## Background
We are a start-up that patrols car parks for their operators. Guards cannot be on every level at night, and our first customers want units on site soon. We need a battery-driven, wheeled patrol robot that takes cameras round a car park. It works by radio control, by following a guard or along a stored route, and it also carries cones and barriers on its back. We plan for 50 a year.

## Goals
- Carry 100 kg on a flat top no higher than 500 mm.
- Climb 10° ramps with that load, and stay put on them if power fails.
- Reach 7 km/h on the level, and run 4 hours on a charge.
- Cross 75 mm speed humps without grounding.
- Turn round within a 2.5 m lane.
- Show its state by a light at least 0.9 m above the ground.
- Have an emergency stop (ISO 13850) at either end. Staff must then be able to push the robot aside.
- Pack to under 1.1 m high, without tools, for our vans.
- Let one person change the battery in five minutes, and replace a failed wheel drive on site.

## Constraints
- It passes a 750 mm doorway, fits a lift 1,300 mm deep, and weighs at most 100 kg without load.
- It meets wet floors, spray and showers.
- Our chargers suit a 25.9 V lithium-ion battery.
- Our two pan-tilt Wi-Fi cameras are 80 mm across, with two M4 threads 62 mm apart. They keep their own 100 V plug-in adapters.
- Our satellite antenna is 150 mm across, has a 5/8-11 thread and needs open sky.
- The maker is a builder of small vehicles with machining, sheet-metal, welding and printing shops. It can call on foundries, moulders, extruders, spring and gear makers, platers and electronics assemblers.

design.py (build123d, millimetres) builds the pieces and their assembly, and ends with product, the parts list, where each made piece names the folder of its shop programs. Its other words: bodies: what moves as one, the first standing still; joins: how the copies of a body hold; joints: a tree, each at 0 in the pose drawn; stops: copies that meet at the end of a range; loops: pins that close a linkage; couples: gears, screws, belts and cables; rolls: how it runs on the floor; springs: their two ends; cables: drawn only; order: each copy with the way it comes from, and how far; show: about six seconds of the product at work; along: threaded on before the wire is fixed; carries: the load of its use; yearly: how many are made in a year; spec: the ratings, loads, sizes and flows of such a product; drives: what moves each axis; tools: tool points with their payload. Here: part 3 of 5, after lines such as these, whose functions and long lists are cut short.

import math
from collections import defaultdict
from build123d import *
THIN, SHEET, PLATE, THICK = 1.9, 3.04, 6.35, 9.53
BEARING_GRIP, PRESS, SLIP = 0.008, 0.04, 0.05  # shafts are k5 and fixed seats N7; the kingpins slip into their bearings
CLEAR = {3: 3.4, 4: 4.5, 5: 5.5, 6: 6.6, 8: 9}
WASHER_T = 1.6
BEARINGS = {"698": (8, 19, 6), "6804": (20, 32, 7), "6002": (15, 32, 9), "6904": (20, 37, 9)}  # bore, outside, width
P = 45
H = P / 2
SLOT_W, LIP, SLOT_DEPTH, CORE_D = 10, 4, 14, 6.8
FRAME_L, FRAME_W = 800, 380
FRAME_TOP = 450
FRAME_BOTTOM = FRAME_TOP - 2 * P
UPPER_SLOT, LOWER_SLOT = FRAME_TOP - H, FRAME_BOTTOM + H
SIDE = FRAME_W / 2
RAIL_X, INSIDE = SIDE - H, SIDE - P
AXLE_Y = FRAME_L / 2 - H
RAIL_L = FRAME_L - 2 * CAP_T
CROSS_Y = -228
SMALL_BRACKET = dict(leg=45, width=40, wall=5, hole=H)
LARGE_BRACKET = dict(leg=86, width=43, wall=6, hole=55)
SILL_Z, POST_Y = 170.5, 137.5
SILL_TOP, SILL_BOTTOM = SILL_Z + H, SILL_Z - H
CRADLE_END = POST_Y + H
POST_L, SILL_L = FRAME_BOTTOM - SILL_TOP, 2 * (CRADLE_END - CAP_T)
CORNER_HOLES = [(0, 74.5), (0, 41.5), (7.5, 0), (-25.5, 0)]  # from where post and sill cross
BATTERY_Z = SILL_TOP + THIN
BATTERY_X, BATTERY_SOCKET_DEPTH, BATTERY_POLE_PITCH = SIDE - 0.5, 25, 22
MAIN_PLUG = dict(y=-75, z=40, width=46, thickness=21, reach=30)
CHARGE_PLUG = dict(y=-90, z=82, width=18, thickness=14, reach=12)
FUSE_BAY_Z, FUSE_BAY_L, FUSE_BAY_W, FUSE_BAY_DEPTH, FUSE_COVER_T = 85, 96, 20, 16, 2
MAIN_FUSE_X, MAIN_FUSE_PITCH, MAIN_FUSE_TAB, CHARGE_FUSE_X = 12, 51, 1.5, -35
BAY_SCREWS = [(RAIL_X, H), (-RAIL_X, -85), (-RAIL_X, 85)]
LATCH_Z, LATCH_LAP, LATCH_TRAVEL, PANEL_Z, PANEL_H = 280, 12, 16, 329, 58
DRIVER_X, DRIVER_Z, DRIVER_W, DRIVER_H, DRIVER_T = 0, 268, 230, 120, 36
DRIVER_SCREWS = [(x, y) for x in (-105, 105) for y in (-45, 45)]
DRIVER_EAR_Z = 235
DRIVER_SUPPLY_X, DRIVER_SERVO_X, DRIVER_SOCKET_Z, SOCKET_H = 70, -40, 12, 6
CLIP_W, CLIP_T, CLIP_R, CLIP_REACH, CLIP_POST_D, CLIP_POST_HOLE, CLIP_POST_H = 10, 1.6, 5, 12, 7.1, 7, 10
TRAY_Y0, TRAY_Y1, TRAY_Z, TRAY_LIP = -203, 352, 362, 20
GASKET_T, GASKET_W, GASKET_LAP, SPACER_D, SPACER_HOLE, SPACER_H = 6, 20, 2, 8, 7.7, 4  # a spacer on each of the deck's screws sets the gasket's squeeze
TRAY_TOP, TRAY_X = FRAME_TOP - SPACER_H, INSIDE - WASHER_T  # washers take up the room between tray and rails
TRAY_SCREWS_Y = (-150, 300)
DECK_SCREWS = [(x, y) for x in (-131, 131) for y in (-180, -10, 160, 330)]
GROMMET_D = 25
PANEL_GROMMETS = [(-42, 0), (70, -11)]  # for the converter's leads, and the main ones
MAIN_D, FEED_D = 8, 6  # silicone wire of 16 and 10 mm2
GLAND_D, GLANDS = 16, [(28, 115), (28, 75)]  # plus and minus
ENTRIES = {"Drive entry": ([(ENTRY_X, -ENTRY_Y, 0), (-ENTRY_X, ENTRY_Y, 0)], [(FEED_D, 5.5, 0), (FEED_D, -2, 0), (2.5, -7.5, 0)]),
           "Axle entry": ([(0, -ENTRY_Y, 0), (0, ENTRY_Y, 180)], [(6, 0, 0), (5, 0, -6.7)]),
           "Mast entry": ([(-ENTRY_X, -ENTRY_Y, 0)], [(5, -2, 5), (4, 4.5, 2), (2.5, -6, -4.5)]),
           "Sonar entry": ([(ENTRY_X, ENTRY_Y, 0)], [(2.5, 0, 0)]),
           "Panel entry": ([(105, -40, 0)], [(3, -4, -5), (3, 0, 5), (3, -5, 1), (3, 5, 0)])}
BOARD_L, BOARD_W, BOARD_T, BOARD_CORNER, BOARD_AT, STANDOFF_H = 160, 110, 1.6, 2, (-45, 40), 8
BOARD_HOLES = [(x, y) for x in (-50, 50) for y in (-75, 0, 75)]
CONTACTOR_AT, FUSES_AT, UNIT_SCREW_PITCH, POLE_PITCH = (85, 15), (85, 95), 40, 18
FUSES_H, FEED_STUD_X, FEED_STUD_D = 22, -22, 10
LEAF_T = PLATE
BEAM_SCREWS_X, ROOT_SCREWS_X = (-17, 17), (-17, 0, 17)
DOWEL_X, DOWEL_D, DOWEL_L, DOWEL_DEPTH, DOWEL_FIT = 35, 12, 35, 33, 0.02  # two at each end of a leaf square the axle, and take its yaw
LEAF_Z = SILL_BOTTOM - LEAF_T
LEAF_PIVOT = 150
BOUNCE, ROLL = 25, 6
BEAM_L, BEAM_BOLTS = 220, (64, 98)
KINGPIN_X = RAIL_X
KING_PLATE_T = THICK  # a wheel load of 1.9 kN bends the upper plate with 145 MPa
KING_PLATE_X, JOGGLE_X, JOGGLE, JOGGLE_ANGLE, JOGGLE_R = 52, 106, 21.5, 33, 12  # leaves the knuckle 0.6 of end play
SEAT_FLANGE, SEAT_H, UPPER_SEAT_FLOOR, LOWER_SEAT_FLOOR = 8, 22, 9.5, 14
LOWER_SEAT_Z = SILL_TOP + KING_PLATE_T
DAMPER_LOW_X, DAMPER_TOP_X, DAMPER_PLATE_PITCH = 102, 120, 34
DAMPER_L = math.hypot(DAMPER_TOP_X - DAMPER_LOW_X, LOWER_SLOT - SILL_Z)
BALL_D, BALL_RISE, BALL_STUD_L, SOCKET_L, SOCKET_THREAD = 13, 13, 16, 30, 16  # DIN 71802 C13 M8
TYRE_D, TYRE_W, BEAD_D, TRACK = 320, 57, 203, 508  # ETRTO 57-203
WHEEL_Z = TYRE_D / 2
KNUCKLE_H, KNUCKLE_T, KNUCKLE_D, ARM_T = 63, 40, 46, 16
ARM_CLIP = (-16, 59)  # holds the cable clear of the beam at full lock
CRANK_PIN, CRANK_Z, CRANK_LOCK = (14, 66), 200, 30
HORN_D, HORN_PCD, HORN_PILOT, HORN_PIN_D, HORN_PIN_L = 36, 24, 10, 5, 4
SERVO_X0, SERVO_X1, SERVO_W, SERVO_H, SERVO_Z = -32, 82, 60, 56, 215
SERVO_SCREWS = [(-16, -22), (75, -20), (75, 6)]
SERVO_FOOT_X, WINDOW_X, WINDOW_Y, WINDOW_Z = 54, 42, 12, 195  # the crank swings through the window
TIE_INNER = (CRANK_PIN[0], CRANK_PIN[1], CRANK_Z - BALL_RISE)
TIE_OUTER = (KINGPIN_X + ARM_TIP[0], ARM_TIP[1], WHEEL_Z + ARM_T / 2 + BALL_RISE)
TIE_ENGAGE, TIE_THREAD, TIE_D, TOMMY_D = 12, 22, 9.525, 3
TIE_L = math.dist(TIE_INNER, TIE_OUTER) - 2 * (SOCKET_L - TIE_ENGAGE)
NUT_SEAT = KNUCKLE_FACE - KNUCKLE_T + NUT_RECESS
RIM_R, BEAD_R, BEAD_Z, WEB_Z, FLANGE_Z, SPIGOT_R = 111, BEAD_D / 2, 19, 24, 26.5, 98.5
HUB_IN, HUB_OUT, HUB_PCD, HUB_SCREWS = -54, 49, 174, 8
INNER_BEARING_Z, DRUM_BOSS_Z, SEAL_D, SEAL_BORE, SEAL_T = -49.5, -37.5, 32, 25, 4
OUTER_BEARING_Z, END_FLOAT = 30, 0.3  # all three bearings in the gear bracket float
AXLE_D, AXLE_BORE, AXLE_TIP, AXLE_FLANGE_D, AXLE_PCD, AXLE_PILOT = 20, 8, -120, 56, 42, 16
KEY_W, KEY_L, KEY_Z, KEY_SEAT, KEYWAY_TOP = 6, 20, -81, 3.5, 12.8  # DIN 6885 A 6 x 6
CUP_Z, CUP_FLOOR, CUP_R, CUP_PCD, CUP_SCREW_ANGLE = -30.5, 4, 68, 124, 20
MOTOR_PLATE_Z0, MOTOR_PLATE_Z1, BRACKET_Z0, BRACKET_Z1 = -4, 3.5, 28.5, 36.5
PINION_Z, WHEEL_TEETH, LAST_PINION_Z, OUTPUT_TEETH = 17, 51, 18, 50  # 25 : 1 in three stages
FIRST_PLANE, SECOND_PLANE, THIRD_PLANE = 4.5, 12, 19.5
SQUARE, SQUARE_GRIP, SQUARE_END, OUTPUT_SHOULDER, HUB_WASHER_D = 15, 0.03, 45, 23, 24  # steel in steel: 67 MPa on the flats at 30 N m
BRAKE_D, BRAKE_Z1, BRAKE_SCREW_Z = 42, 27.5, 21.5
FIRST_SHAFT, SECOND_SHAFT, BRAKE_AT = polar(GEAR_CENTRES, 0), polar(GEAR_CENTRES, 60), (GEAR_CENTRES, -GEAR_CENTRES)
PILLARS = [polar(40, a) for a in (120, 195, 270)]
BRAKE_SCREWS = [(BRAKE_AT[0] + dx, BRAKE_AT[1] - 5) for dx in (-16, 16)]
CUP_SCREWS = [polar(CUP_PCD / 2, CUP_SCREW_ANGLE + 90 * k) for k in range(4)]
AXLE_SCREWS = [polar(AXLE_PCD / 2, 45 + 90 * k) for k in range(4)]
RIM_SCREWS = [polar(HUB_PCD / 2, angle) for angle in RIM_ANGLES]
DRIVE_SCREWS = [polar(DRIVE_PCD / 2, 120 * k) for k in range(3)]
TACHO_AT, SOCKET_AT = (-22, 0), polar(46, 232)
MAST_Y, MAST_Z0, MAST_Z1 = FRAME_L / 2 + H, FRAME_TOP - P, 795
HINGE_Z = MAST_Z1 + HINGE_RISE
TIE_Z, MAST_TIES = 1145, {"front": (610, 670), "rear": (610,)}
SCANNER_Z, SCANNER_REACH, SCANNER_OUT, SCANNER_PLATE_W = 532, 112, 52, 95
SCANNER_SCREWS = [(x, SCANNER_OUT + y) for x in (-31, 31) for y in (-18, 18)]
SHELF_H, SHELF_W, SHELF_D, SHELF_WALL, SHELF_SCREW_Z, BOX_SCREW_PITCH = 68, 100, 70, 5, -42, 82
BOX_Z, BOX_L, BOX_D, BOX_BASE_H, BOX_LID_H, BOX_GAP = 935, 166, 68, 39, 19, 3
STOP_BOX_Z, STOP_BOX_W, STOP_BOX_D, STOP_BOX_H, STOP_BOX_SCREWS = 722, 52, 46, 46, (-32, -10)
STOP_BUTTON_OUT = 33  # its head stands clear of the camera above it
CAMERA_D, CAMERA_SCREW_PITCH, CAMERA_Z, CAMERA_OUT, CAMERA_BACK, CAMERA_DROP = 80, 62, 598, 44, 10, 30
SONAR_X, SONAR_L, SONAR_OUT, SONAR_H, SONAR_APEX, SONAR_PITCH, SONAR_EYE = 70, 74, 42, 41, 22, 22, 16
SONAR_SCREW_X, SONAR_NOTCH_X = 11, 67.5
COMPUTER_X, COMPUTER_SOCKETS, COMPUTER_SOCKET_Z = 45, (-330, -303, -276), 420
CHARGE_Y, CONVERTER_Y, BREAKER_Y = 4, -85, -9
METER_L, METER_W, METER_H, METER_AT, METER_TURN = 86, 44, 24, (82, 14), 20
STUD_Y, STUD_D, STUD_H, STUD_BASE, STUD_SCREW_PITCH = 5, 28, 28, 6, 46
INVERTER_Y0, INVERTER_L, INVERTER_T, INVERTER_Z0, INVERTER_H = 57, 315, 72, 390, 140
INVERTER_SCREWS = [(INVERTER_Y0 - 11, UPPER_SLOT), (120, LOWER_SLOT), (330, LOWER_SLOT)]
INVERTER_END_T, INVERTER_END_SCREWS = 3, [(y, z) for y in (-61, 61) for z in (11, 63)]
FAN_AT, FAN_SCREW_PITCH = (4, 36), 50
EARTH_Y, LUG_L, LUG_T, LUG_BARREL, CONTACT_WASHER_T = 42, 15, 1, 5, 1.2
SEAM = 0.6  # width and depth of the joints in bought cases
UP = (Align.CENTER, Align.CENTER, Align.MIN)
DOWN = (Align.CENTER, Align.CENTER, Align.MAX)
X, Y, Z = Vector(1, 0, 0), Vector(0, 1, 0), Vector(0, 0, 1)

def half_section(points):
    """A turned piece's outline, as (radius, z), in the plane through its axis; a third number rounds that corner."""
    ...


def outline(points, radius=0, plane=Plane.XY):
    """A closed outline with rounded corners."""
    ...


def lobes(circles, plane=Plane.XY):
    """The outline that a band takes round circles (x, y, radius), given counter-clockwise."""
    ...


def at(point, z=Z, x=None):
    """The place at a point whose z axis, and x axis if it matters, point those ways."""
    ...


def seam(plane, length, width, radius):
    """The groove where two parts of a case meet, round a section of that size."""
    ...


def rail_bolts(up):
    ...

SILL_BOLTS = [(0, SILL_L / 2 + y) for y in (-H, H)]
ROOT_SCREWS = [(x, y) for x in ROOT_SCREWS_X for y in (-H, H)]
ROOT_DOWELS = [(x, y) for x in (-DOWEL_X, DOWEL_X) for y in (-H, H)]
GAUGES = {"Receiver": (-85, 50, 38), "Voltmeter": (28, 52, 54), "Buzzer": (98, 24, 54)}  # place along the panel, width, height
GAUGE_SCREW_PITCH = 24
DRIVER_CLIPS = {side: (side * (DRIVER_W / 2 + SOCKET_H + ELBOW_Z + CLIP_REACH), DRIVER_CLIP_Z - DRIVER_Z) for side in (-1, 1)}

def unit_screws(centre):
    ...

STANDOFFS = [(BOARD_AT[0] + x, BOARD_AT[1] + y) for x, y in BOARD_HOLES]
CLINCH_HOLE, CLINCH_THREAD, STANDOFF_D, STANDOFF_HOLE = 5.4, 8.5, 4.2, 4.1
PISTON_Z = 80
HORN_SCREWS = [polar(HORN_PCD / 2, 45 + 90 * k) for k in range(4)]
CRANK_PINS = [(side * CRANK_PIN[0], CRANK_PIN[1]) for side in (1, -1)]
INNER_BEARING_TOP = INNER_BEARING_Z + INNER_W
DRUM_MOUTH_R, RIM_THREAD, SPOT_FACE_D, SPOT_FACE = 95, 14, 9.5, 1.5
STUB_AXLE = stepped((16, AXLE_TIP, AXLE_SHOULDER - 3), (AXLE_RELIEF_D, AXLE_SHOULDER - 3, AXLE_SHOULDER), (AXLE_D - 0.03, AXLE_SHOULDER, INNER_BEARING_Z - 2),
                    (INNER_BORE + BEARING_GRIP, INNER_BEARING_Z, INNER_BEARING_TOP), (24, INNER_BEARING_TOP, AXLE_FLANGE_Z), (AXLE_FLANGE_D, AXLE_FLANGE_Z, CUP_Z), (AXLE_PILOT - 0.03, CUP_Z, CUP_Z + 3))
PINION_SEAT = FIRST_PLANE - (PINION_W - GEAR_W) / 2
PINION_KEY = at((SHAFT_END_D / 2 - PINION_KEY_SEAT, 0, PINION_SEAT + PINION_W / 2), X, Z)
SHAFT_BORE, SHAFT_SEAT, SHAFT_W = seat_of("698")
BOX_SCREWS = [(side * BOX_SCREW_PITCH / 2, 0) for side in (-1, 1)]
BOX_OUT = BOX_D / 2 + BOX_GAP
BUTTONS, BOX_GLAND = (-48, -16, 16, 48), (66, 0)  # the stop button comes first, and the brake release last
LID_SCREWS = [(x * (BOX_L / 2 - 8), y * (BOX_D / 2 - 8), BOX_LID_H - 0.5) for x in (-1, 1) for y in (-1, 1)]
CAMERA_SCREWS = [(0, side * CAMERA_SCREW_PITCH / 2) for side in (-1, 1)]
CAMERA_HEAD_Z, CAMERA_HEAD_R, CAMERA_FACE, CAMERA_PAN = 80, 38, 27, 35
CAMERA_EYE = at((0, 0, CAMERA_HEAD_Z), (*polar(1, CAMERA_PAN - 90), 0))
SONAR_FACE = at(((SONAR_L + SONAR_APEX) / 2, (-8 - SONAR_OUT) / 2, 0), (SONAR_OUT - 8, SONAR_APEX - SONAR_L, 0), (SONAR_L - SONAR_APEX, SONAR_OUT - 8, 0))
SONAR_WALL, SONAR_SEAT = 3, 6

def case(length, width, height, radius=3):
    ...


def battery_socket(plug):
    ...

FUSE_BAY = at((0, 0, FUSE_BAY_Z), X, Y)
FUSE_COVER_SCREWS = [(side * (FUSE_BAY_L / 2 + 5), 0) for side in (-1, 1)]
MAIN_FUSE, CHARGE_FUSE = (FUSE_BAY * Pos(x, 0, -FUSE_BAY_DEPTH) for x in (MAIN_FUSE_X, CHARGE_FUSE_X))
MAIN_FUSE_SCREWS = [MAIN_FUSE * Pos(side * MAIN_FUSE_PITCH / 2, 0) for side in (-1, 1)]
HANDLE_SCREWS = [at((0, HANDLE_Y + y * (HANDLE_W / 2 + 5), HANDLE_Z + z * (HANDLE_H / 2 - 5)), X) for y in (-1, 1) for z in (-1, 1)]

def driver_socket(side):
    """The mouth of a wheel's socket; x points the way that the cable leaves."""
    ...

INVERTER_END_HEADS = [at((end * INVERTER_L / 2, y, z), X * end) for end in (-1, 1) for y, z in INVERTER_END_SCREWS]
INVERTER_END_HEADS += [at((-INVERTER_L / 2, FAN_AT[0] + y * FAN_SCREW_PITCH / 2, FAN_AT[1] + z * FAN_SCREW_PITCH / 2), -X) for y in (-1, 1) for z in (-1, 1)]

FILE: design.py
def make_inverter():
    with BuildPart() as inverter:
        Box(INVERTER_L, INVERTER_H, INVERTER_T, align=UP)
        chamfer(inverter.edges().filter_by(Axis.X).group_by(Axis.Z)[-1], 5)
        for end in (-1, 1):
            add(seam(Plane((end * (INVERTER_L / 2 - INVERTER_END_T), 0, INVERTER_T / 2), Y, X), INVERTER_H, INVERTER_T, 9), mode=Mode.SUBTRACT)
        with Locations(*INVERTER_END_HEADS):
            Hole(3.5, 1.5)
        with Locations((-10, 0)):
            Box(INVERTER_L + 20, INVERTER_H - 12, 3, align=UP)
        with Locations((0, -8)):
            Box(INVERTER_L - 40, INVERTER_H + 16, 3, align=UP)
        with Locations((0, 0, 36)):
            with GridLocations(0, INVERTER_H, 1, 2):
                Box(INVERTER_L, 2, 4, mode=Mode.SUBTRACT)
        with Locations(*[(y - INVERTER_Y0 - INVERTER_L / 2, z - INVERTER_Z0 - INVERTER_H / 2) for y, z in INVERTER_SCREWS]):
            Hole(CLEAR[6] / 2, 4)
        with Locations(at((-INVERTER_L / 2, *FAN_AT), -X)):
            Hole(24, 4)
        with Locations(*[at((INVERTER_L / 2, y, ADAPTER_X), X) for y in ADAPTER_Y]):
            with GridLocations(0, 12.7, 1, 2):
                Box(6.3, 1.5 - PRESS, 34, mode=Mode.SUBTRACT)  # JIS C 8303 sockets; their contacts grip the blades
    return inverter.part


ADAPTER_X, ADAPTER_Y, INVERTER_POSTS = 50, (-12, 50), (-46, 50)


def make_fan_guard():
    with BuildPart() as guard:
        Cylinder(24, 5, align=UP)
        with Locations((0, 0, 5)):
            with PolarLocations(14, 6):
                Hole(5.5, 3)
    return guard.part


def make_terminal_post():
    with BuildPart() as post:
        Cone(11, 9, 22, align=UP)
    return post.part


def make_adapter():
    with BuildPart() as adapter:
        add(case(52, 36, 44))
        with GridLocations(0, 12.7, 1, 2):
            Box(6.3, 1.5, 16, align=DOWN)
    return adapter.part


def make_ring_terminal():
    with BuildPart() as terminal:
        extrude(lobes([(0, 0, 5), (LUG_L - 4, 0, 2.5)]), LUG_T, dir=Z)
        with Locations(at((LUG_L, 0, LUG_BARREL / 2), X)):
            Cylinder(LUG_BARREL / 2 - 0.1, 8, align=DOWN)
        Hole(CLEAR[5] / 2)
    return terminal.part


BREAKER_H, BREAKER_RISE = 92, 12


def make_breaker():
    with BuildPart() as breaker:
        with Locations((0, BREAKER_RISE)):
            add(case(62, BREAKER_H, 34, 5))
        with Locations((0, 0, 34)):
            Box(34, 14, 7, align=UP)
        with Locations((0, -H, 34), (0, H, 34)):
            CounterBoreHole(CLEAR[5] / 2, 5.5, 30)
    return breaker.part


def make_converter():
    with BuildPart() as converter:
        add(case(54, 42, 17, 2))
        Box(80, 20, 2, align=UP)
        with Locations((0, 0, 12)):
            with GridLocations(0, 7, 1, 5):
                Box(54, 3.5, 6, align=UP, mode=Mode.SUBTRACT)
        with GridLocations(68, 0, 2, 1):
            Hole(CLEAR[5] / 2)
    return converter.part


def make_charge_socket():
    with BuildPart() as socket:
        extrude(outline([(-19, 22), (-19, -18), (-10, -40), (10, -40), (19, -18), (19, 22)], 5), 20, dir=Z)
        fillet(socket.edges().group_by(Axis.Z)[-1], 2)
        with Locations((0, 0, 20)):
            CounterBoreHole(CLEAR[5] / 2, 5.5, 16)
    return socket.part


def make_watt_meter():
    with BuildPart() as meter:
        add(case(METER_L, METER_W, METER_H, 4))
        add(seam(Plane.XY.offset(5), METER_L, METER_W, 4 - SEAM), mode=Mode.SUBTRACT)
        with Locations((0, 0, METER_H)):
            Box(64, 18, 2, mode=Mode.SUBTRACT)  # display window
        with Locations((0, 0, METER_H / 2)):
            with GridLocations(50, METER_W, 2, 2):
                Box(14, 3, 3, mode=Mode.SUBTRACT)  # vents
    return meter.part


def make_minus_stud():
    """Joins the minus leads of battery, watt meter and inverter. Its M8 stud, their three lugs and the nut lie under the hood, which is drawn as one with the base."""
    with BuildPart() as stud:
        Cylinder(STUD_D / 2, STUD_H, align=UP)
        fillet(stud.edges().sort_by(Axis.Z)[-1], 4)
        with BuildSketch():
            RectangleRounded(STUD_SCREW_PITCH + 14, STUD_D - 2, 6)
        extrude(amount=STUD_BASE)
        with GridLocations(STUD_SCREW_PITCH, 0, 2, 1):
            Hole(CLEAR[5] / 2)
    return stud.part


def make_gauge(name):
    _, width, height = GAUGES[name]
    with BuildPart() as gauge:
        add(case(width, height, 12))
        with GridLocations(0, GAUGE_SCREW_PITCH, 1, 2):
            Hole(1.5, 7)
    return gauge.part


def make_display():
    return case(26, 34, 1.5, 1)


def make_contactor():
    with BuildPart() as contactor:
        add(case(54, 44, 14))
        Cylinder(20, 52, align=UP)
        with Locations((0, 0, 52)):
            with GridLocations(POLE_PITCH, 22, 2, 2):
                Cylinder(4, 8, align=UP)
        with GridLocations(UNIT_SCREW_PITCH, 0, 2, 1):
            Hole(2, 9)
    return contactor.part


def make_fuse_block():
    with BuildPart() as block:
        add(case(56, 90, FUSES_H))
        with Locations((0, 0, FUSES_H)):
            with GridLocations(26, 20, 2, 4):
                Box(19, 5, 9, align=UP)
            with Locations(*[(FEED_STUD_X, y - FUSES_AT[1], -2) for _, y in GLANDS]):
                Cylinder(FEED_STUD_D / 2, 16, align=UP)
        with GridLocations(UNIT_SCREW_PITCH, 0, 2, 1):
            Hole(2, 9)
    return block.part


def make_controller_board():
    with BuildPart() as board:
        with BuildSketch():
            RectangleRounded(BOARD_W, BOARD_L, BOARD_CORNER)
        extrude(amount=BOARD_T)
        with Locations(*BOARD_HOLES):
            Hole(1.6)
    return board.part


def make_grommet():
    with BuildPart() as grommet:
        r, t = GROMMET_D / 2, THIN
        revolve(half_section([(r - 3, -2.5), (r, -2.5), (r + 0.8, 0), (r, 0), (r, t), (r + 3, t), (r + 3, t + 1.5), (r + 2, t + 2.5), (r - 3, t + 2.5)]), Axis.Z)
    return grommet.part


def make_cable_entry(name):
    """A closed grommet, whose membrane seals round each cable that is pushed through it."""
    with BuildPart() as entry:
        add(make_grommet())
        Cylinder(GROMMET_D / 2 - 1, THIN + 1.5, align=UP)
        for d, x, y in ENTRIES[name][1]:
            with Locations((x, y)):
                Hole(d / 2)
    return entry.part


def make_gland():
    with BuildPart() as gland:
        revolve(half_section([(0, -8), (GLAND_D / 2, -8), (GLAND_D / 2, 0), (7.6, 0), (7.6, 5.5), (10.6, 5.5), (10.6, 19), (7.6, 25), (0, 25)]), Axis.Z)
        with BuildSketch():
            RegularPolygon(9.5, 6, major_radius=False)
        extrude(amount=3.5)
        with Locations(at((0, 0, -8), -Z)):
            CounterBoreHole(MAIN_D / 2, 5.25, 26)
    return gland.part


# ================================================================ standard parts
def make_screw(standard, d, length):
    key = {3: 2.5, 4: 3, 5: 4, 6: 5, 8: 6}[d] if standard == "ISO4762" else {3: 2, 4: 2.5, 5: 3, 6: 4, 8: 5}[d]
    if standard == "ISO4762":
        r, top = {3: 5.5, 4: 7, 5: 8.5, 6: 10, 8: 13}[d] / 2, d
        head = [(d / 2, 0), (r, 0), (r, 0.9 * d), (r - 0.1 * d, d)]
    elif standard == "ISO7380":
        r, top = {3: 5.7, 4: 7.6, 5: 9.5, 6: 10.5, 8: 14}[d] / 2, 0.55 * d
        head = [(d / 2, 0), (r, 0), (r, 0.15 * top), (0.75 * r, 0.7 * top), (0.45 * r, top)]
    else:
        top, head = 0, [(d / 2, -0.62 * d), (1.12 * d, 0)]
    with BuildPart() as screw:
        revolve(half_section([(0, -length), (d / 2 - 0.4, -length), (d / 2, 0.4 - length), *head, (0, top)]), Axis.Z)
        with BuildSketch(Plane.XY.offset(top)):
            RegularPolygon(key / 2, 6, major_radius=False)
        extrude(amount=-0.45 * d, mode=Mode.SUBTRACT)
    return screw.part


def make_nut(d, flats, height, collar=0):
    with BuildPart() as nut:
        with BuildSketch():
            RegularPolygon(flats / 2, 6, major_radius=False)
        extrude(amount=height)
        if collar:
            Cylinder(flats / 2 - 0.5, height + collar, align=UP)
        Hole(d / 2)
    return nut.part


def make_ring(bore, outside, width):
    with BuildPart() as ring:
        Cylinder(outside / 2, width, align=UP)
        Hole(bore / 2)
    return ring.part


def make_bearing_ring(size, outer):
    bore, outside, width = BEARINGS[size]
    split = round(bore + 0.32 * (outside - bore), 1)
    return make_ring(split + 0.1, outside, width) if outer else make_ring(bore, split, width)


def make_hammer_nut(d):
    """z = 0 is the profile's face, and the slot runs along x. After a quarter turn, the neck's two square corners stop against the slot's lips."""
    neck = SLOT_W - 0.3
    with BuildPart() as nut:
        with BuildSketch(Plane.XY.offset(-LIP)):
            RectangleRounded(neck, 19, 2)
        extrude(amount=-5.5)
        with BuildSketch(Plane.XY.offset(-LIP)):
            Circle(neck / 2)
            with Locations((neck / 4, -neck / 4), (-neck / 4, neck / 4)):
                Rectangle(neck / 2, neck / 2)
        extrude(amount=2.5)
        Hole(d / 2)
    return nut.part


def make_dowel(length):
    with BuildPart() as dowel:
        Cylinder(DOWEL_D / 2, length, align=UP)
        chamfer(dowel.edges().filter_by(GeomType.CIRCLE), DOWEL_D / 10)
    return dowel.part


def make_clinch_nut():
    """Closed at its end, so that no water follows the screw."""
    with BuildPart() as nut:
        Cylinder(3.95, CLINCH_THREAD + 1.5, align=UP)
        Cylinder(CLINCH_HOLE / 2 + PRESS / 2, 0.9, align=DOWN)
        Hole(2, CLINCH_THREAD)
    return nut.part


# ================================================================ where each copy stands, and how it gets there
PLACES, BODIES = defaultdict(list), defaultdict(list)
JOINS, JOINTS, STOPS, LOOPS, COUPLES, SPRINGS, DRIVES, ROLLING = [], [], [], [], [], [], [], []
HERE = Location()
ENDS = {"front": HERE, "rear": Rot(0, 0, 180)}
AXLES = {name: end * Pos(0, -AXLE_Y, 0) for name, end in ENDS.items()}  # y runs toward the middle of the robot
TURNED_OVER = Rot(0, 180, 0)


def spot(place, point=(0, 0, 0)):
    return [round(v, 4) for v in (place * Pos(Vector(point))).position]


def way(place, vector=Z):
    return [round(v, 6) for v in (place * Pos(Vector(vector))).position - place.position]


def fit(piece, body, *places):
    """Adds copies of a piece to a body, and gives their names."""
    names = [f"{piece}-{len(PLACES[piece]) + k + 1}" for k in range(len(places))]
    PLACES[piece] += places
    BODIES[body] += names
    return names


def put(names, direction=Z, travel=60, frame=HERE):
    return {"put": names, "from": way(frame, direction), "travel": travel}


def first(names):
    return {"put": names}


def aside(name, steps, direction, travel, frame=HERE):
    """A group that is built on the bench, and then put in as one."""
    return [{"group": name, "steps": steps}, put(["@" + name], direction, travel, frame)]


def drive_in(piece, body, places, travel=30):
    """Like fasteners that all come in along their own z axis."""
    return put(fit(piece, body, *places), Z, travel, places[0])


def slot_nuts(d, body, seats):
    """Hammer nuts drop into the slot and turn a quarter. A seat lies on the profile's face, with x along the slot."""
    return [{**put(fit(f"Hammer nut M{d}", body, seat), Z, 12, seat), "turn": {"at": spot(seat), "axis": way(seat), "angle": 90}} for seat in seats]


def slot_screws(piece, body, seats, grip):
    return drive_in(piece, body, [seat * Pos(0, 0, grip) for seat in seats])


def slot_mounted(names, body, seats, screw, grip, d=8, travel=40):
    """Nuts, then the piece square onto the profile, then its screws."""
    return [*slot_nuts(d, body, seats), put(names, Z, travel, seats[0]), slot_screws(screw, body, seats, grip)]


def bracket(piece, body, place, sizes, both_in_slots=True, slot=Z):
    """A corner bracket whose leg along z lies on a profile, and mostly its leg along y too."""
    seats = [place * at((0, 0, sizes["hole"]), Y, slot), place * at((0, sizes["hole"], 0), Z, Y)][:1 + both_in_slots]
    screws = [slot_screws("Cap screw M8x16", body, [seat], sizes["wall"]) for seat in seats]
    return [*slot_nuts(8, body, seats), put(fit(piece, body, place), (0, 1, 1), 40, place), *screws]


def join(kind, names, to):
    JOINS.extend([name, to[0], kind] for name in names)


def plug_in(body, mouth, sideways=X):
    return {"put": fit("Wheel plug", body, mouth) + fit("Coupling ring", body, mouth), "path": [way(mouth, Z * SOCKET_H), way(mouth, sideways * 100)]}


def clip_on(body, place, hanging=False):
    """A cable clip and its screw, which comes from the clip's flat back if it hangs under its seat."""
    head = place * (TURNED_OVER if hanging else Pos(0, 0, CLIP_T))
    return [put(fit("Cable clip", body, place), Z, 20, head), drive_in("Button screw M4x10", body, [head], 20)]


def bearing(size, inner_body, outer_body, place):
    return fit(f"Bearing {size} inner ring", inner_body, place), fit(f"Bearing {size} outer ring", outer_body, place)


def hinge(name, parent, place, point=(0, 0, 0), axis=Z, **more):
    JOINTS.append({"name": name, "type": "hinge", "on": parent, "moves": name, "at": spot(place, point), "axis": way(place, axis), **more})


def build_frame():
    f = "frame"
    middle = FRAME_BOTTOM + P
    rails = {1: at((RAIL_X, -RAIL_L / 2, middle), Y, Z), -1: at((-RAIL_X, RAIL_L / 2, middle), -Y, Z)}
    left, right = fit("Left rail", f, rails[1]), fit("Right rail", f, rails[-1])
    members = fit("End member", f, *[at((-INSIDE, y, middle), X, Z) for y in (-AXLE_Y, AXLE_Y)]) + fit("Cross member", f, at((-INSIDE, CROSS_Y, UPPER_SLOT), X))
    steps = [first(left), put(members, -X), put(right, -X)]
    for side, rail in ((1, left), (-1, right)):
        steps.append(drive_in("Cap screw M8x50", f, [rails[side] * at((x, H - SLOT_DEPTH, z), Y) for x, z in rail_bolts(side)], 70))
        for end in (-1, 1):
            for z in (LOWER_SLOT, UPPER_SLOT):
                cap = fit("End cap", f, at((side * RAIL_X, end * RAIL_L / 2, z), Y * end))
                join("press", cap, rail)
                steps.append(put(cap, Y * end, 20))
    return steps


DRIVER_PLACE = at((DRIVER_X, -CRADLE_END, DRIVER_Z), -Y, X)


def driver_clip(side):
    return at((*DRIVER_CLIPS[side], CLIP_POST_H), Z, X * side)


def build_cradle():
    f = "frame"
    steps = [first(fit("Cradle member", f, Pos(0, 0, SILL_BOTTOM)))]
    for side in (1, -1):
        place = at((side * RAIL_X, -side * SILL_L / 2, SILL_Z), Y * side, Z)
        sill = fit("Sill", f, place)
        steps += [put(sill, X * side), drive_in("Cap screw M8x50", f, [place * at((x, H - SLOT_DEPTH, z), Y) for x, z in SILL_BOLTS], 70)]
        for end in (-1, 1):
            cap = fit("End cap", f, at((side * RAIL_X, end * SILL_L / 2, SILL_Z), Y * end))
            join("press", cap, sill)
            plate = at((side * SIDE + (SHEET * side if side != end else 0), end * POST_Y, SILL_Z), X * end, Y * end)
            seats = [at((side * SIDE, end * (POST_Y + u), SILL_Z + v), X * side, Z if v else Y) for u, v in CORNER_HOLES]
            steps += [put(cap, Y * end, 20), put(fit("Post", f, Pos(side * RAIL_X, end * POST_Y, SILL_TOP))), *slot_mounted(fit("Corner plate", f, plate), f, seats, "Cap screw M8x16", SHEET)]
    steps += slot_mounted(fit("Battery bay", f, Pos(0, 0, SILL_TOP)), f, [at((x, y, SILL_TOP), Z, Y) for x, y in BAY_SCREWS], "Cap screw M8x12", THIN, travel=180)
    steps = aside("cradle", steps, -Z, 100)
    for end in ENDS.values():
        plate = end * DRIVER_PLACE
        sheet, posts = fit("Driver plate", f, plate), fit("Standoff M4x10", f, *[plate * Pos(*p) for p in DRIVER_CLIPS.values()])
        join("press", posts, sheet)
        driver = [first(sheet), put(posts, -Z, 15, plate), put(fit("Motor driver", f, plate * Pos(0, 0, SHEET)), Z, 40, plate), drive_in("Button screw M4x10", f, [plate * at((*p, 0), -Z) for p in DRIVER_SCREWS])]
        seats = [end * at((x, -CRADLE_END, DRIVER_EAR_Z), -Y, Z) for x in (-RAIL_X, RAIL_X)]
        steps += [*slot_nuts(8, f, seats), *aside(f"driver {len(PLACES['Driver plate'])}", driver, Z, 40, plate), slot_screws("Cap screw M8x16", f, seats, SHEET)]
        for x in (-RAIL_X, RAIL_X):
            steps += bracket("Large bracket", f, end * at((x, -CRADLE_END, FRAME_BOTTOM), -Z, X), LARGE_BRACKET)
    return steps

def build_electrics():
    f = "frame"
    seats = [at((COMPUTER_X + x, P - FRAME_L / 2, LOWER_SLOT), Y, X) for x in (-60, 60)]
    steps = slot_mounted(fit("Computer", f, Pos(COMPUTER_X, P - FRAME_L / 2, LOWER_SLOT)), f, seats, "Button screw M5x12", 2, 5, 5)
    steps[-2] = put(steps[-2]["put"], Z, 90)

    tray = fit("Control tray", f, Pos(0, 0, TRAY_Z))
    clinch = {side: fit("Clinch nut M4", f, *[at((x, y, TRAY_TOP - THIN), -Z) for x, y in DECK_SCREWS if x * side > 0]) for side in (-1, 1)}
    standoffs = fit("Standoff M3x8", f, *[Pos(*p, TRAY_Z) for p in STANDOFFS])
    entries = [copy for name, (places, _) in ENTRIES.items() for copy in fit(name, f, *[Pos(x, y, TRAY_Z) * Rot(0, 0, turn) for x, y, turn in places])]
    corners = [(-TRAY_X, TRAY_Y0), (TRAY_X, TRAY_Y0), (TRAY_X, TRAY_Y1), (-TRAY_X, TRAY_Y1)]
    beads = fit("Corner seal", f, *[Pos(*p, TRAY_Z) * Rot(0, 0, 90 * k) for k, p in enumerate(corners)])
    join("press", clinch[-1] + clinch[1] + standoffs, tray)
    join("snap", entries, tray)
    join("glue", beads, tray)
    inside = [first(tray), *[{"put": half, "path": [[0, 0, -8], [-side * 30, 0, 0], [0, 0, 30]]} for side, half in clinch.items()], put(standoffs, -Z, 15),
              {"put": beads, "in_place": "poured"}, put(entries, Z, 15), drive_in("Cable gland", f, [at((*p, TRAY_Z), -Z) for p in GLANDS]), drive_in("Gland nut", f, [Pos(*p, TRAY_Z + THIN) for p in GLANDS]),
              put(fit("Controller board", f, Pos(*BOARD_AT, TRAY_Z + STANDOFF_H)), Z, 100), drive_in("Cap screw M3x6", f, [Pos(*p, TRAY_Z + STANDOFF_H + BOARD_T) for p in STANDOFFS])]
    for piece, centre in (("Contactor", CONTACTOR_AT), ("Fuse block", FUSES_AT)):
        inside += [put(fit(piece, f, Pos(*centre, TRAY_Z + THIN)), Z, 100), drive_in("Button screw M4x10", f, [at((*p, TRAY_Z), -Z) for p in unit_screws(centre)])]
    walls = [[at((side * INSIDE, y, UPPER_SLOT), -X * side, Y) for y in TRAY_SCREWS_Y] for side in (-1, 1)]
    steps += [*slot_nuts(8, f, walls[0] + walls[1]), *aside("control tray", inside, Z, 110)]
    for seats in walls:
        steps += [put(fit("Washer M8", f, *seats), Z, 40), {"put": slot_screws("Button screw M8x16", f, seats, WASHER_T + THIN)["put"], "path": [way(seats[0], (0, 0, 38)), [0, 0, 60]]}]
    deck, gasket = fit("Deck", f, Pos(0, 0, FRAME_TOP)), fit("Deck gasket", f, Pos(0, 0, FRAME_TOP - GASKET_T))
    join("glue", gasket, deck)
    steps += [*aside("deck", [first(deck), put(gasket, -Z, 15), put(fit("Deck spacer", f, *[Pos(*p, TRAY_TOP) for p in DECK_SCREWS]), -Z, 15)], Z, 40),
              drive_in("Countersunk screw M4x16", f, [Pos(*p, FRAME_TOP + SHEET) for p in DECK_SCREWS])]
    meter = fit("Watt meter", f, METER)
    join("glue", meter, deck)  # self-adhesive hook-and-loop tape
    stud = at((RAIL_X, STUD_Y, FRAME_TOP), Z, Y)
    steps += [put(meter), *slot_mounted(fit("Minus stud", f, stud), f, [stud * Pos(side * STUD_SCREW_PITCH / 2, 0) for side in (-1, 1)], "Button screw M5x16", STUD_BASE, 5)]

    face = Pos(BATTERY_X, 0, BATTERY_Z)
    battery, blade, bay = fit("Battery", f, face), fit("Charge fuse", f, face * CHARGE_FUSE), face * FUSE_BAY
    join("press", blade, battery)  # plugged in, and held by the holder's spring contacts
    pack = [first(battery), put(fit("Main fuse", f, face * MAIN_FUSE) + blade, X, 30), slot_screws("Button screw M8x12", f, [face * seat for seat in MAIN_FUSE_SCREWS], MAIN_FUSE_TAB),
            put(fit("Fuse cover", f, bay), X, 15), drive_in("Button screw M4x10", f, [bay * Pos(*p, FUSE_COVER_T) for p in FUSE_COVER_SCREWS] + [face * seat for seat in HANDLE_SCREWS])]
    plugs = fit("Battery plug", f, face * battery_socket(MAIN_PLUG)) + fit("Charge plug", f, face * battery_socket(CHARGE_PLUG))
    join("snap", plugs, battery)
    steps += [*aside("battery", pack, X, 360), *slot_mounted(fit("Battery latch", f, left_side(POST_Y, LATCH_Z)), f, [at((SIDE, POST_Y, LATCH_Z), X, Z)], "Cap screw M8x16", PLATE)]
    panel = left_side(0, PANEL_Z)
    sheet, grommets = fit("Gauge panel", f, panel), fit("Grommet", f, *[panel * Pos(*p) for p in PANEL_GROMMETS])
    join("snap", grommets, sheet)
    gauges = [first(sheet), put(grommets, X, 15)]
    for name, (y, _, _) in GAUGES.items():
        parts = fit(name, f, panel * Pos(y, 0, THIN)) + (fit("Voltmeter display", f, panel * Pos(y, 4, THIN + 12)) if name == "Voltmeter" else [])
        gauges += [put(parts, X), drive_in("Cap screw M3x8", f, [panel * at((y, side * GAUGE_SCREW_PITCH / 2, 0), -Z) for side in (-1, 1)])]
    seats = [at((SIDE, y, PANEL_Z), X, Z) for y in (-POST_Y, POST_Y)]
    steps += [*slot_nuts(8, f, seats), *aside("gauge panel", gauges, X, 40), slot_screws("Button screw M8x12", f, seats, THIN)]

    steps += slot_mounted(fit("Charge socket", f, left_side(CHARGE_Y, SILL_Z)), f, [left_side(CHARGE_Y, SILL_Z)], "Cap screw M5x16", 4, 5)
    steps += slot_mounted(fit("Converter", f, left_side(CONVERTER_Y, UPPER_SLOT)), f, [left_side(CONVERTER_Y + y, UPPER_SLOT) for y in (-34, 34)], "Button screw M5x12", 2, 5)
    steps += slot_mounted(fit("Breaker", f, left_side(BREAKER_Y, FRAME_BOTTOM + P)), f, [left_side(BREAKER_Y, z) for z in (LOWER_SLOT, UPPER_SLOT)], "Cap screw M5x16", 4, 5)
    middle = INVERTER_Y0 + INVERTER_L / 2
    body = left_side(middle, INVERTER_Z0 + INVERTER_H / 2)
    inverter = fit("Inverter", f, body)
    inverter += fit("Inverter fan", f, body * at((4 - INVERTER_L / 2, *FAN_AT), -X))
    inverter += fit("Inverter screw", f, *[body * head for head in INVERTER_END_HEADS])
    inverter += [name for piece, y in zip(("Inverter plus post", "Inverter minus post"), INVERTER_POSTS) for name in fit(piece, f, body * at((-INVERTER_L / 2, y, ADAPTER_X), -X))]
    steps += slot_mounted(inverter, f, [left_side(*p) for p in INVERTER_SCREWS], "Button screw M6x16", 3, 6)
    earth = left_side(EARTH_Y, LOWER_SLOT)
    steps += [*slot_nuts(5, f, [earth]), put(fit("Contact washer", f, earth), X, 15), put(fit("Ring terminal", f, earth * Pos(0, 0, CONTACT_WASHER_T)), X, 15),
              slot_screws("Button screw M5x12", f, [earth], CONTACT_WASHER_T + LUG_T)]
    adapters = fit("Camera adapter", f, *[body * at((INVERTER_L / 2, y, ADAPTER_X), X, Y) for y in ADAPTER_Y])
    join("press", adapters, inverter)  # plugged in, and held by the sockets' spring contacts
    return steps + [put(adapters, Y, 30), put(plugs, X, 40)]


def left_side(y, z):
    """On the left face of the frame, with x toward the rear and y up."""
    return at((SIDE, y, z), X, Y)


METER = Pos(*METER_AT, FRAME_TOP + SHEET) * Rot(0, 0, METER_TURN)


def meshed(driver_angle, driver_teeth, teeth, driver_at, here):
    """How far a gear is turned so that its teeth fall between the driver's."""
    line = math.degrees(math.atan2(here[1] - driver_at[1], here[0] - driver_at[0]))
    return line + 180 + (180 + (line - driver_angle) * driver_teeth) / teeth


def build_hub(corner, hub):
    """One motor wheel up to its collar; its fixed parts belong to the knuckle. The gears run in grease, and the rim joint is closed with liquid gasket.

    All pressing on the plate is done before the motor closes it: sleeves back the 698s' inner rings through the reliefs in plate and bracket,
    and a post backs the output gear through the motor's pilot hole.
    """
    k, wheel = f"{corner} knuckle", f"{corner} wheel"
    rotor, brake, one, two = (f"{corner} {name}" for name in ("rotor", "brake", "first shaft", "second shaft"))
    centre, level = (0, 0), lambda point, z=0, angle=0: hub * Pos(*point, z) * Rot(0, 0, angle)

    plate = fit("Motor plate", k, hub)
    low = [bearing("698", body, k, level(p, MOTOR_PLATE_Z1 - SHAFT_W)) for body, p in ((one, FIRST_SHAFT), (two, SECOND_SHAFT))]
    high = [bearing("698", body, k, level(p, BRACKET_Z0)) for body, p in ((one, FIRST_SHAFT), (two, SECOND_SHAFT))]
    outer, inner = bearing("6804", wheel, k, level(centre, OUTER_BEARING_Z)), bearing("6904", k, wheel, level(centre, INNER_BEARING_Z))
    spindles = {body: level(p, 0, meshed(0, WHEEL_TEETH, PINION_Z, FIRST_SHAFT, p)) for body, p in ((rotor, centre), (brake, BRAKE_AT))}
    stator, armature = fit("Motor case", k, hub), fit("Armature", rotor, spindles[rotor])
    motor = stator + fit("Motor magnets", k, hub) + fit("Brush gear", k, hub) + armature
    brake_body, brake_disc = fit("Brake body", k, level(BRAKE_AT)), fit("Brake disc", brake, spindles[brake])
    pinions = [fit("Pinion", body, place * Pos(0, 0, PINION_SEAT)) for body, place in spindles.items()]
    keys = [put(fit("Pinion key", body, place * PINION_KEY), X, 5, place) for body, place in spindles.items()]
    shafts = [fit("First shaft", one, level(FIRST_SHAFT, 0, meshed(0, WHEEL_TEETH, PINION_Z, SECOND_SHAFT, FIRST_SHAFT))),
              fit("Second shaft", two, level(SECOND_SHAFT, 0, meshed(0, OUTPUT_TEETH, LAST_PINION_Z, centre, SECOND_SHAFT)))]
    gears = [fit("Gear wheel", one, level(FIRST_SHAFT, FIRST_PLANE)), fit("Gear wheel", two, level(SECOND_SHAFT, SECOND_PLANE))]
    output, bridge, axle, drum = fit("Output gear", wheel, hub), fit("Gear bracket", k, hub), fit("Stub axle", k, hub), fit("Hub drum", wheel, hub)
    seal, tyre = fit("Lip seal", wheel, level(centre, HUB_IN)), fit("Tyre", wheel, hub)
    flange, circlip = fit("Drive flange", wheel, hub), fit("Circlip", wheel, level(centre, INNER_BEARING_TOP))
    for names, to in ((outer[0] + flange, output), (inner[0], axle), (inner[1] + seal + tyre, drum)):
        join("press", names, to)
    join("snap", circlip, drum)
    for shaft, gear, below, above in zip(shafts, gears, low, high):
        for names, to in ((gear + below[0] + above[0], shaft), (below[1], plate)):
            join("press", names, to)
    bush, socket = fit("Cable bush", k, hub * at((0, 0, STUB_AXLE[-1][1]), -Z)), fit("Wheel socket", k, hub * AXLE_SOCKET)
    join("press", bush, axle)
    for names, to in ((pinions[0], armature), (pinions[1], brake_disc), (socket, axle)):
        join("glue", names, to)

    cup = [first(fit("Motor cup", k, hub)), put(axle, -Z, 20, hub), drive_in("Countersunk screw M5x10", k, [level(p, CUP_Z + CUP_FLOOR) for p in AXLE_SCREWS]),
           put(socket, -Z, 20, hub), put(bush, Z, 40, hub)]
    steps = [first(plate), *[put(i + o, Z, 20, hub) for i, o in low],
             put(fit("Tachometer", k, level(TACHO_AT, MOTOR_PLATE_Z1)), Z, 20, hub), drive_in("Cap screw M3x12", k, [level(TACHO_AT, MOTOR_PLATE_Z1 + 7)])]
    for body, shaft, gear in zip((one, two), shafts, gears):
        steps += aside(body, [first(shaft), put(gear, -Z, 30, hub)], Z, 50, hub)
    steps += [*aside(brake, [first(brake_body + brake_disc), keys[1], put(pinions[1], -Z, 20, hub)], Z, 40, hub), drive_in("Cap screw M4x25", k, [level(p, BRAKE_SCREW_Z) for p in BRAKE_SCREWS], 40),
              put(fit("Pillar", k, *[level(p) for p in PILLARS]), Z, 40, hub),
              *aside(f"{corner} gear bracket", [first(bridge), *[put(i + o, -Z, 20, hub) for i, o in high], put(outer[0] + outer[1], Z, 20, hub), put(output, -Z, 30, hub)], Z, 40, hub),
              drive_in("Button screw M5x40", k, [level(p, BRACKET_Z1) for p in PILLARS], 50),
              put(flange, Z, 20, hub), put(fit("Hub washer", wheel, level(centre, SQUARE_END)), Z, 15, hub), drive_in("Countersunk screw M6x16", wheel, [level(centre, HUB_OUT)]),
              *aside(rotor, [first(motor), keys[0], put(pinions[0], Z, 20, hub)], -Z, 30, hub), *aside(f"{corner} cup", cup, -Z, 40, hub),
              drive_in("Cap screw M5x20", k, [level(p, MOTOR_PLATE_Z1) for p in CUP_SCREWS]),
              *aside(f"{corner} drum", [first(drum), put(inner[0] + inner[1], Z, 80, hub), put(circlip, Z, 80, hub), put(seal, -Z, 15, hub), put(tyre, Z, 80, hub)], -Z, 160, hub),
              put(fit("Hub cover", wheel, hub), Z, 50, hub), drive_in("Cap screw M5x50", wheel, [level(p, WEB_Z - SPOT_FACE) for p in RIM_SCREWS], 60),
              drive_in("Countersunk screw M5x10", wheel, [level(p, HUB_OUT) for p in DRIVE_SCREWS]),
              put(fit("Axle collar", k, hub), -Z, 80, hub), put(fit("Key", k, hub * at((AXLE_D / 2 - KEY_SEAT, 0, KEY_Z), X, Z)), X, 15, hub)]

    for body, point in ((wheel, centre), (two, SECOND_SHAFT), (one, FIRST_SHAFT), (rotor, centre), (brake, BRAKE_AT)):
        hinge(body, k, HERE, spot(hub, (*point, 0)), X)
    for follower, driver, ratio, pair in ((two, wheel, OUTPUT_TEETH / LAST_PINION_Z, shafts[1] + output), (one, two, WHEEL_TEETH / PINION_Z, shafts[0] + gears[1]),
                                          (rotor, one, WHEEL_TEETH / PINION_Z, pinions[0] + gears[0]), (brake, one, WHEEL_TEETH / PINION_Z, pinions[1] + gears[0])):
        COUPLES.append({"follows": follower, "drive": driver, "ratio": -ratio, "between": pair})
    # 180 W for 30 minutes at 3,330 rpm, 25 : 1, 93% in the gears. A 10 degree ramp with full payload asks 14 N m, and is a short-time duty.
    DRIVES.append({"joint": wheel, "by": stator + armature, "rated": 12, "peak": 30, "speed": 800, "brake": True})
    ROLLING.append([wheel, tyre[0]])
    return steps


def ball_joint(stud_body, socket_body, stud_place, toward, kind="Ball"):
    """The stud stands along its place's z axis, and the socket's shank points toward a point."""
    shank = Vector(toward) - stud_place.position
    up = Vector(way(stud_place))
    socket = at(stud_place.position, up - shank * (up.dot(shank) / shank.dot(shank)), shank)
    return fit(f"{kind} stud", stud_body, stud_place) + fit(f"{kind} socket", socket_body, socket)


def corner_name(end, side):
    return f"{end} {'left' if (side > 0) == (end == 'front') else 'right'}"


def knuckle_place(end, side):
    return AXLES[end] * Pos(side * KINGPIN_X, 0, WHEEL_Z) * (HERE if side > 0 else TURNED_OVER)


def hub_place(end, side):
    return knuckle_place(end, side) * at((TRACK / 2 - KINGPIN_X, 0, 0), X, Y)


AXLE_SOCKET = at((0, 0, AXLE_TIP - SOCKET_H), -Z, X)  # its key turns the plug toward the steering arm


def arm_clip(end, side):
    return AXLES[end] * at((side * (KINGPIN_X + ARM_CLIP[0]), ARM_CLIP[1], WHEEL_Z - ARM_T / 2 - CLIP_T), Z, X * side)


def build_corner(end, side):
    """Knuckle, wheel and kingpin plates at one end of a beam."""
    base, a, corner = AXLES[end], f"{end} axle", corner_name(end, side)
    k, place, hub, arm = f"{corner} knuckle", knuckle_place(end, side), hub_place(end, side), base * Rot(0, 0, 90 - 90 * side)
    hinge(k, a, base, (side * KINGPIN_X, 0, WHEEL_Z))  # its tie rod sets its range: 33.5 degrees on the inside of a turn, 25 on the outside
    knuckle = fit("Knuckle", k, place)
    rings, plates = [], []
    for up, piece, z, face in ((-1, "Lower kingpin plate", SILL_BOTTOM - KING_PLATE_T, SILL_BOTTOM - JOGGLE), (1, "Upper kingpin plate", SILL_TOP, SILL_TOP)):
        inner, outer = bearing("6002", a, k, arm * at((KINGPIN_X, 0, WHEEL_Z + up * KNUCKLE_H / 2), -Z * up))
        plate, pin = fit(piece, a, arm * Pos(0, 0, z)), fit("Kingpin", a, arm * at((KINGPIN_X, 0, face), -Z * up))
        join("press", outer, knuckle)
        join("press", pin, plate)
        rings.append(put(inner + outer, Z * up, 20))
        plates.append(aside(f"{corner} {piece.lower()}", [first(plate), put(pin, -Z * up, 20)], Z * up, 40))
    wheel = [*build_hub(corner, hub), *aside(k, [first(knuckle), *rings], -Z, 70, hub), put(fit("Washer M16", k, hub * at((0, 0, NUT_SEAT), -Z)), -Z, 35, hub),
             drive_in("Axle nut", k, [hub * at((0, 0, NUT_SEAT - 3), -Z)], 35), plug_in(k, hub * AXLE_SOCKET), *clip_on(k, arm_clip(end, side), hanging=True)]
    return [*aside(f"{corner} corner", wheel, X * side, 100, base), *plates[0], *plates[1],
            drive_in("Cap screw M8x80", a, [arm * Pos(x, 0, LOWER_SEAT_Z) for x in BEAM_BOLTS], 90), drive_in("Lock nut M8", a, [arm * at((x, 0, SILL_BOTTOM - KING_PLATE_T), -Z) for x in BEAM_BOLTS], 20)]


def build_steering(end):
    base, a, crank = AXLES[end], f"{end} axle", f"{end} steering"
    hinge(crank, a, base, (0, 0, CRANK_Z), range=[-CRANK_LOCK, CRANK_LOCK])
    steps = []
    for side in (1, -1):
        corner = corner_name(end, side)
        rod, k = f"{corner} tie rod", f"{corner} knuckle"
        inner, outer = (Vector(spot(base, (side * x, y, z))) for x, y, z in (TIE_INNER, TIE_OUTER))
        line = at(inner, outer - inner) * Pos(0, 0, SOCKET_L - TIE_ENGAGE)
        parts = [first(fit("Tie rod", rod, line)), drive_in("Left-hand nut", rod, [line * at((0, 0, TIE_ENGAGE + 4), -Z)]), drive_in("Thin nut M8", rod, [line * Pos(0, 0, TIE_L - TIE_ENGAGE - 4)]),
                 put(ball_joint(crank, rod, at(inner, -Z), outer, "Left-hand ball"), -Z, 20, line), put(ball_joint(k, rod, at(outer), inner), Z, 20, line)]
        steps += aside(rod, parts, Z, 40)
        JOINTS.append({"name": rod, "type": "ball", "on": crank, "moves": rod, "at": list(inner), "axis": [0, 0, 1]})
        LOOPS.append({"between": [rod, k], "type": "ball", "at": list(outer), "axis": [0, 0, 1]})
    shaft = base * Pos(0, 0, SERVO_Z)
    servo = fit("Servo case", a, shaft) + fit("Servo output", crank, shaft)
    parts = [first(fit("Servo bracket", a, base)), put(servo), drive_in("Button screw M5x12", a, [base * at((*p, SERVO_Z - SHEET), -Z) for p in SERVO_SCREWS]),
             {"put": fit("Crank", crank, base * Pos(0, 0, CRANK_Z)), "path": [[0, 0, -HORN_PIN_L - 0.5], way(base, (0, 70, 0))]}, drive_in("Button screw M4x12", crank, [base * at((*p, CRANK_Z), -Z) for p in HORN_SCREWS])]
    seats = [base * at((side * SERVO_FOOT_X, H, SILL_Z), Y, X) for side in (-1, 1)]
    DRIVES.append({"joint": crank, "by": servo, "rated": 20, "peak": 38, "speed": 60})
    return [*steps, *slot_nuts(8, a, seats), *aside(f"{end} servo", parts, Z, 80), slot_screws("Cap screw M8x16", a, seats, SHEET),
            drive_in("Lock nut M8", crank, [base * Pos(*p, CRANK_Z + PLATE) for p in CRANK_PINS], 20)]


def build_damper(end, side):
    base, a, corner = AXLES[end], f"{end} axle", corner_name(end, side)
    tube, rod, steps, balls = f"{corner} damper", f"{corner} damper rod", [], []
    for body, x, z in ((a, DAMPER_LOW_X, SILL_Z), ("frame", DAMPER_TOP_X, LOWER_SLOT)):
        stud_seat, screw_seat = (base * at((side * u, -H, z), -Y, X) for u in (x, x - DAMPER_PLATE_PITCH))
        plate = fit("Damper plate", body, stud_seat * Pos(-side * DAMPER_PLATE_PITCH / 2, 0, 0))
        steps += [*slot_nuts(8, body, [stud_seat]), *slot_mounted(plate, body, [screw_seat], "Cap screw M8x16", PLATE)]
        balls.append(stud_seat * Pos(0, 0, PLATE + BALL_RISE))
    low, top = (ball.position for ball in balls)
    line = at(low, top - low, way(base, X))
    cylinder, piston, buffer = fit("Damper tube", tube, line), fit("Damper rod", rod, line), fit("Buffer", rod, line * at((0, 0, DAMPER_L - SOCKET_L), -Z))
    join("press", buffer, piston)
    parts = [first(cylinder + piston), put(buffer, Z, 45, line), put(ball_joint(a, tube, balls[0], top), -Z, 20, line), put(ball_joint("frame", rod, balls[1], low), Z, 20, line)]
    STOPS.append({"joint": f"{end} leaf", "at": BOUNCE_ANGLE, "between": buffer + cylinder})
    JOINTS.append({"name": tube, "type": "ball", "on": a, "moves": tube, "at": list(low), "axis": way(balls[0])})
    JOINTS.append({"name": rod, "type": "slide", "on": tube, "moves": rod, "at": spot(line, (0, 0, PISTON_Z)), "axis": way(line), "range": [-37, 37]})
    LOOPS.append({"between": [rod, "frame"], "type": "ball", "at": list(top), "axis": way(balls[1])})
    return steps + aside(tube, parts, -Y, 30, base)


BOUNCE_ANGLE = round(math.degrees(math.asin(BOUNCE / (AXLE_Y - LEAF_PIVOT))), 1)


def build_axle(end):
    base, a = AXLES[end], f"{end} axle"
    leaf = fit("Leaf", f"{end} leaf", base * Pos(0, 0, LEAF_Z))
    pivot = (0, AXLE_Y - LEAF_PIVOT, LEAF_Z + LEAF_T / 2)
    # The leaf bends and twists along its whole length
    hinge(f"{end} leaf", "frame", base, pivot, -X, range=[-BOUNCE_ANGLE, BOUNCE_ANGLE], flexes=leaf[0])
    hinge(a, f"{end} leaf", base, pivot, Y, range=[-ROLL, ROLL], flexes=leaf[0])
    seats = [base * at((x, 0, SILL_BOTTOM), -Z, X) for x in BEAM_SCREWS_X]
    beam = fit("Axle beam", a, base * at((0, 0, SILL_Z), X, Y))
    dowels = fit("Leaf dowel", a, *[base * Pos(x, 0, LEAF_Z) for x in (-DOWEL_X, DOWEL_X)])
    bushes = fit("Beam bush", a, *[base * Pos(side * x, 0, SILL_Z) for side in (-1, 1) for x in BEAM_BOLTS])
    join("press", dowels + bushes, beam)
    axle = [first(beam), put(dowels, -Z, 40), put(bushes, -Z), *build_corner(end, 1), *build_corner(end, -1), *build_steering(end), *slot_nuts(8, a, seats),
            put(leaf, -Z), put(fit("Leaf clamp", a, base * Pos(0, 0, LEAF_Z - PLATE)), -Z), slot_screws("Cap screw M8x25", a, seats, LEAF_T + PLATE)]
    steps = []
    for side in (1, -1):
        foot, head = base * Pos(side * KINGPIN_X, 0, LOWER_SEAT_Z), base * at((side * KINGPIN_X, 0, FRAME_BOTTOM), -Z, Y)
        spring = fit("Coil spring", a, foot * Pos(0, 0, SEAT_FLANGE))
        axle += [put(fit("Lower spring seat", a, foot)), put(fit("Washer M6", a, foot * Pos(0, 0, LOWER_SEAT_FLOOR)), Z, 40),
                 drive_in("Cap screw M6x25", a, [foot * Pos(0, 0, LOWER_SEAT_FLOOR + WASHER_T)], 40), put(spring, Z, 40)]
        steps += [*slot_nuts(8, "frame", [head]), put(fit("Upper spring seat", "frame", head), -Z), put(fit("Washer M8", "frame", head * Pos(0, 0, UPPER_SEAT_FLOOR)), -Z, 40),
                  slot_screws("Cap screw M8x20", "frame", [head], UPPER_SEAT_FLOOR + WASHER_T)]
        SPRINGS.append({"copy": spring[0], "from": [a, spot(foot, (0, 0, SEAT_FLANGE))], "to": ["frame", spot(head, (0, 0, SEAT_FLANGE))]})
    return [*steps, *aside(a, axle, -Z, 220), *build_damper(end, 1), *build_damper(end, -1)]


def build_running_gear():
    f, under = "frame", LEAF_Z - SHEET
    dowels = fit("Root dowel", f, *[Pos(*p, LEAF_Z - 2) for p in ROOT_DOWELS])
    join("press", dowels, ["Cradle member-1"])
    steps = [*build_axle("front"), *build_axle("rear"), put(fit("Centre clamp", f, Pos(0, 0, under)), -Z), drive_in("Cap screw M8x30", f, [at((*p, under), -Z) for p in ROOT_SCREWS], 40), put(dowels, -Z, 40)]
    for end in ENDS.values():
        for side in (1, -1):
            steps += [plug_in(f, end * DRIVER_PLACE * Pos(0, 0, SHEET) * driver_socket(side), -Y * side), *clip_on(f, end * DRIVER_PLACE * driver_clip(side))]
    return steps


def outward(end, z):
    """On a mast's outer face, with y pointing away from the robot."""
    return ENDS[end] * Pos(0, -MAST_Y - H, z) * Rot(0, 0, 180)


def build_switch_box():
    m, face = "mast", outward("front", BOX_Z)
    box = face * Pos(0, BOX_OUT, 0)
    top = [box * Pos(x, 0, BOX_BASE_H + BOX_LID_H) for x in BUTTONS]
    parts = fit("Switch box", m, box) + fit("Switch box lid", m, box * Pos(0, 0, BOX_BASE_H)) + fit("Front stop button", m, top[0])
    parts += fit("Push button", m, *top[1:-1]) + fit("Brake release switch", m, top[-1]) + fit("Switch box screw", m, *[box * Pos(x, y, BOX_BASE_H + z) for x, y, z in LID_SCREWS])
    seat = face * at((0, 0, SHELF_SCREW_Z), Y, Z)
    return [*slot_nuts(8, m, [seat]), put(fit("Switch shelf", m, face), Z, 40, seat), put(fit("Washer M8", m, seat * Pos(0, 0, SHELF_WALL)), Z, 40, seat),
            slot_screws("Cap screw M8x16", m, [seat], SHELF_WALL + WASHER_T), put(parts, Y, 90, face), drive_in("Button screw M5x16", m, [box * at((*p, -SHELF_WALL), -Z) for p in BOX_SCREWS], 15)]


def build_stop_box():
    face = outward("rear", STOP_BOX_Z)
    seats = [face * at((0, 0, z), Y, Z) for z in STOP_BOX_SCREWS]
    box = fit("Stop box", "frame", face) + fit("Rear stop button", "frame", face * Pos(0, STOP_BUTTON_OUT, STOP_BOX_H))
    return slot_mounted(box, "frame", seats, "Button screw M5x12", 3, 5)


def build_camera(place):
    parts = fit("Camera", "frame", place) + fit("Camera face", "frame", place * CAMERA_EYE * Pos(0, 0, CAMERA_FACE))
    return [put(parts), drive_in("Button screw M4x12", "frame", [place * at((*p, -SHEET), -Z) for p in CAMERA_SCREWS], 15)]


def sonar_place(end, side):
    return ENDS[end] * Pos(side * SONAR_X, -FRAME_L / 2, UPPER_SLOT) * (HERE if side > 0 else TURNED_OVER)


def build_end(end):
    """The lower mast, scanner and sonars at one end."""
    f, base = "frame", ENDS[end]
    foot = base * at((0, -FRAME_L / 2, UPPER_SLOT), -Y, X)
    mast = fit("Mast", f, base * Pos(0, -MAST_Y, MAST_Z0) * Rot(0, 0, 180))
    steps = [*slot_nuts(8, f, [foot]), put(mast, -Y, 40, base), drive_in("Cap screw M8x40", f, [foot * Pos(0, 0, P - SLOT_DEPTH)], 60)]
    for side in (1, -1):
        steps += bracket("Small bracket", f, base * at((side * H, -FRAME_L / 2, UPPER_SLOT), -Y, -Z * side), SMALL_BRACKET, slot=X)
    for side in (1, -1):
        place = sonar_place(end, side)
        housing, sonar = fit("Sonar housing", f, place), fit("Sonar", f, place * SONAR_FACE)
        join("glue", sonar, housing)
        seat = place * at((SONAR_SCREW_X, 0, 0), -Y, X)
        parts = [first(housing), {"put": sonar, "path": [way(place * SONAR_FACE, (0, 0, -4.5)), way(place, (0, 45, 0))]}]
        steps += [*slot_nuts(8, f, [seat]), *aside(f"{corner_name(end, side)} sonar", parts, Z, 40, seat), drive_in("Cap screw M8x16", f, [seat * Pos(0, 0, SONAR_SEAT)], 50)]
    ties = fit(f"{end.capitalize()} mast tie", f, *[base * Pos(0, -MAST_Y, z) for z in MAST_TIES[end]])
    join("tie", ties, mast)
    face = outward(end, SCANNER_Z)
    under = face * at((0, LARGE_BRACKET["hole"], -LARGE_BRACKET["wall"]), -Z)
    return [*steps, *bracket("Large bracket", f, face * TURNED_OVER, LARGE_BRACKET, False), put(fit("Scanner plate", f, face), Y, 60, face),
            put(fit("Washer M8", f, under), -Z, 20), drive_in("Button screw M8x16", f, [under * Pos(0, 0, WASHER_T)], 20), put(fit("Scanner", f, face * Pos(0, SCANNER_OUT, THICK)), Y, 60, face),
            drive_in("Button screw M4x10", f, [face * Pos(*p, THICK + 5) for p in SCANNER_SCREWS], 15), {"put": ties, "in_place": "tied"}]


PIVOT = Pos(0, -MAST_Y, HINGE_Z)
FRONT_CAMERA = Pos(-H - CAMERA_OUT, CAMERA_BACK - MAST_Y, CAMERA_Z)
REAR_CAMERA = ENDS["rear"] * Pos(0, -MAST_Y, MAST_Z1 + SHEET)
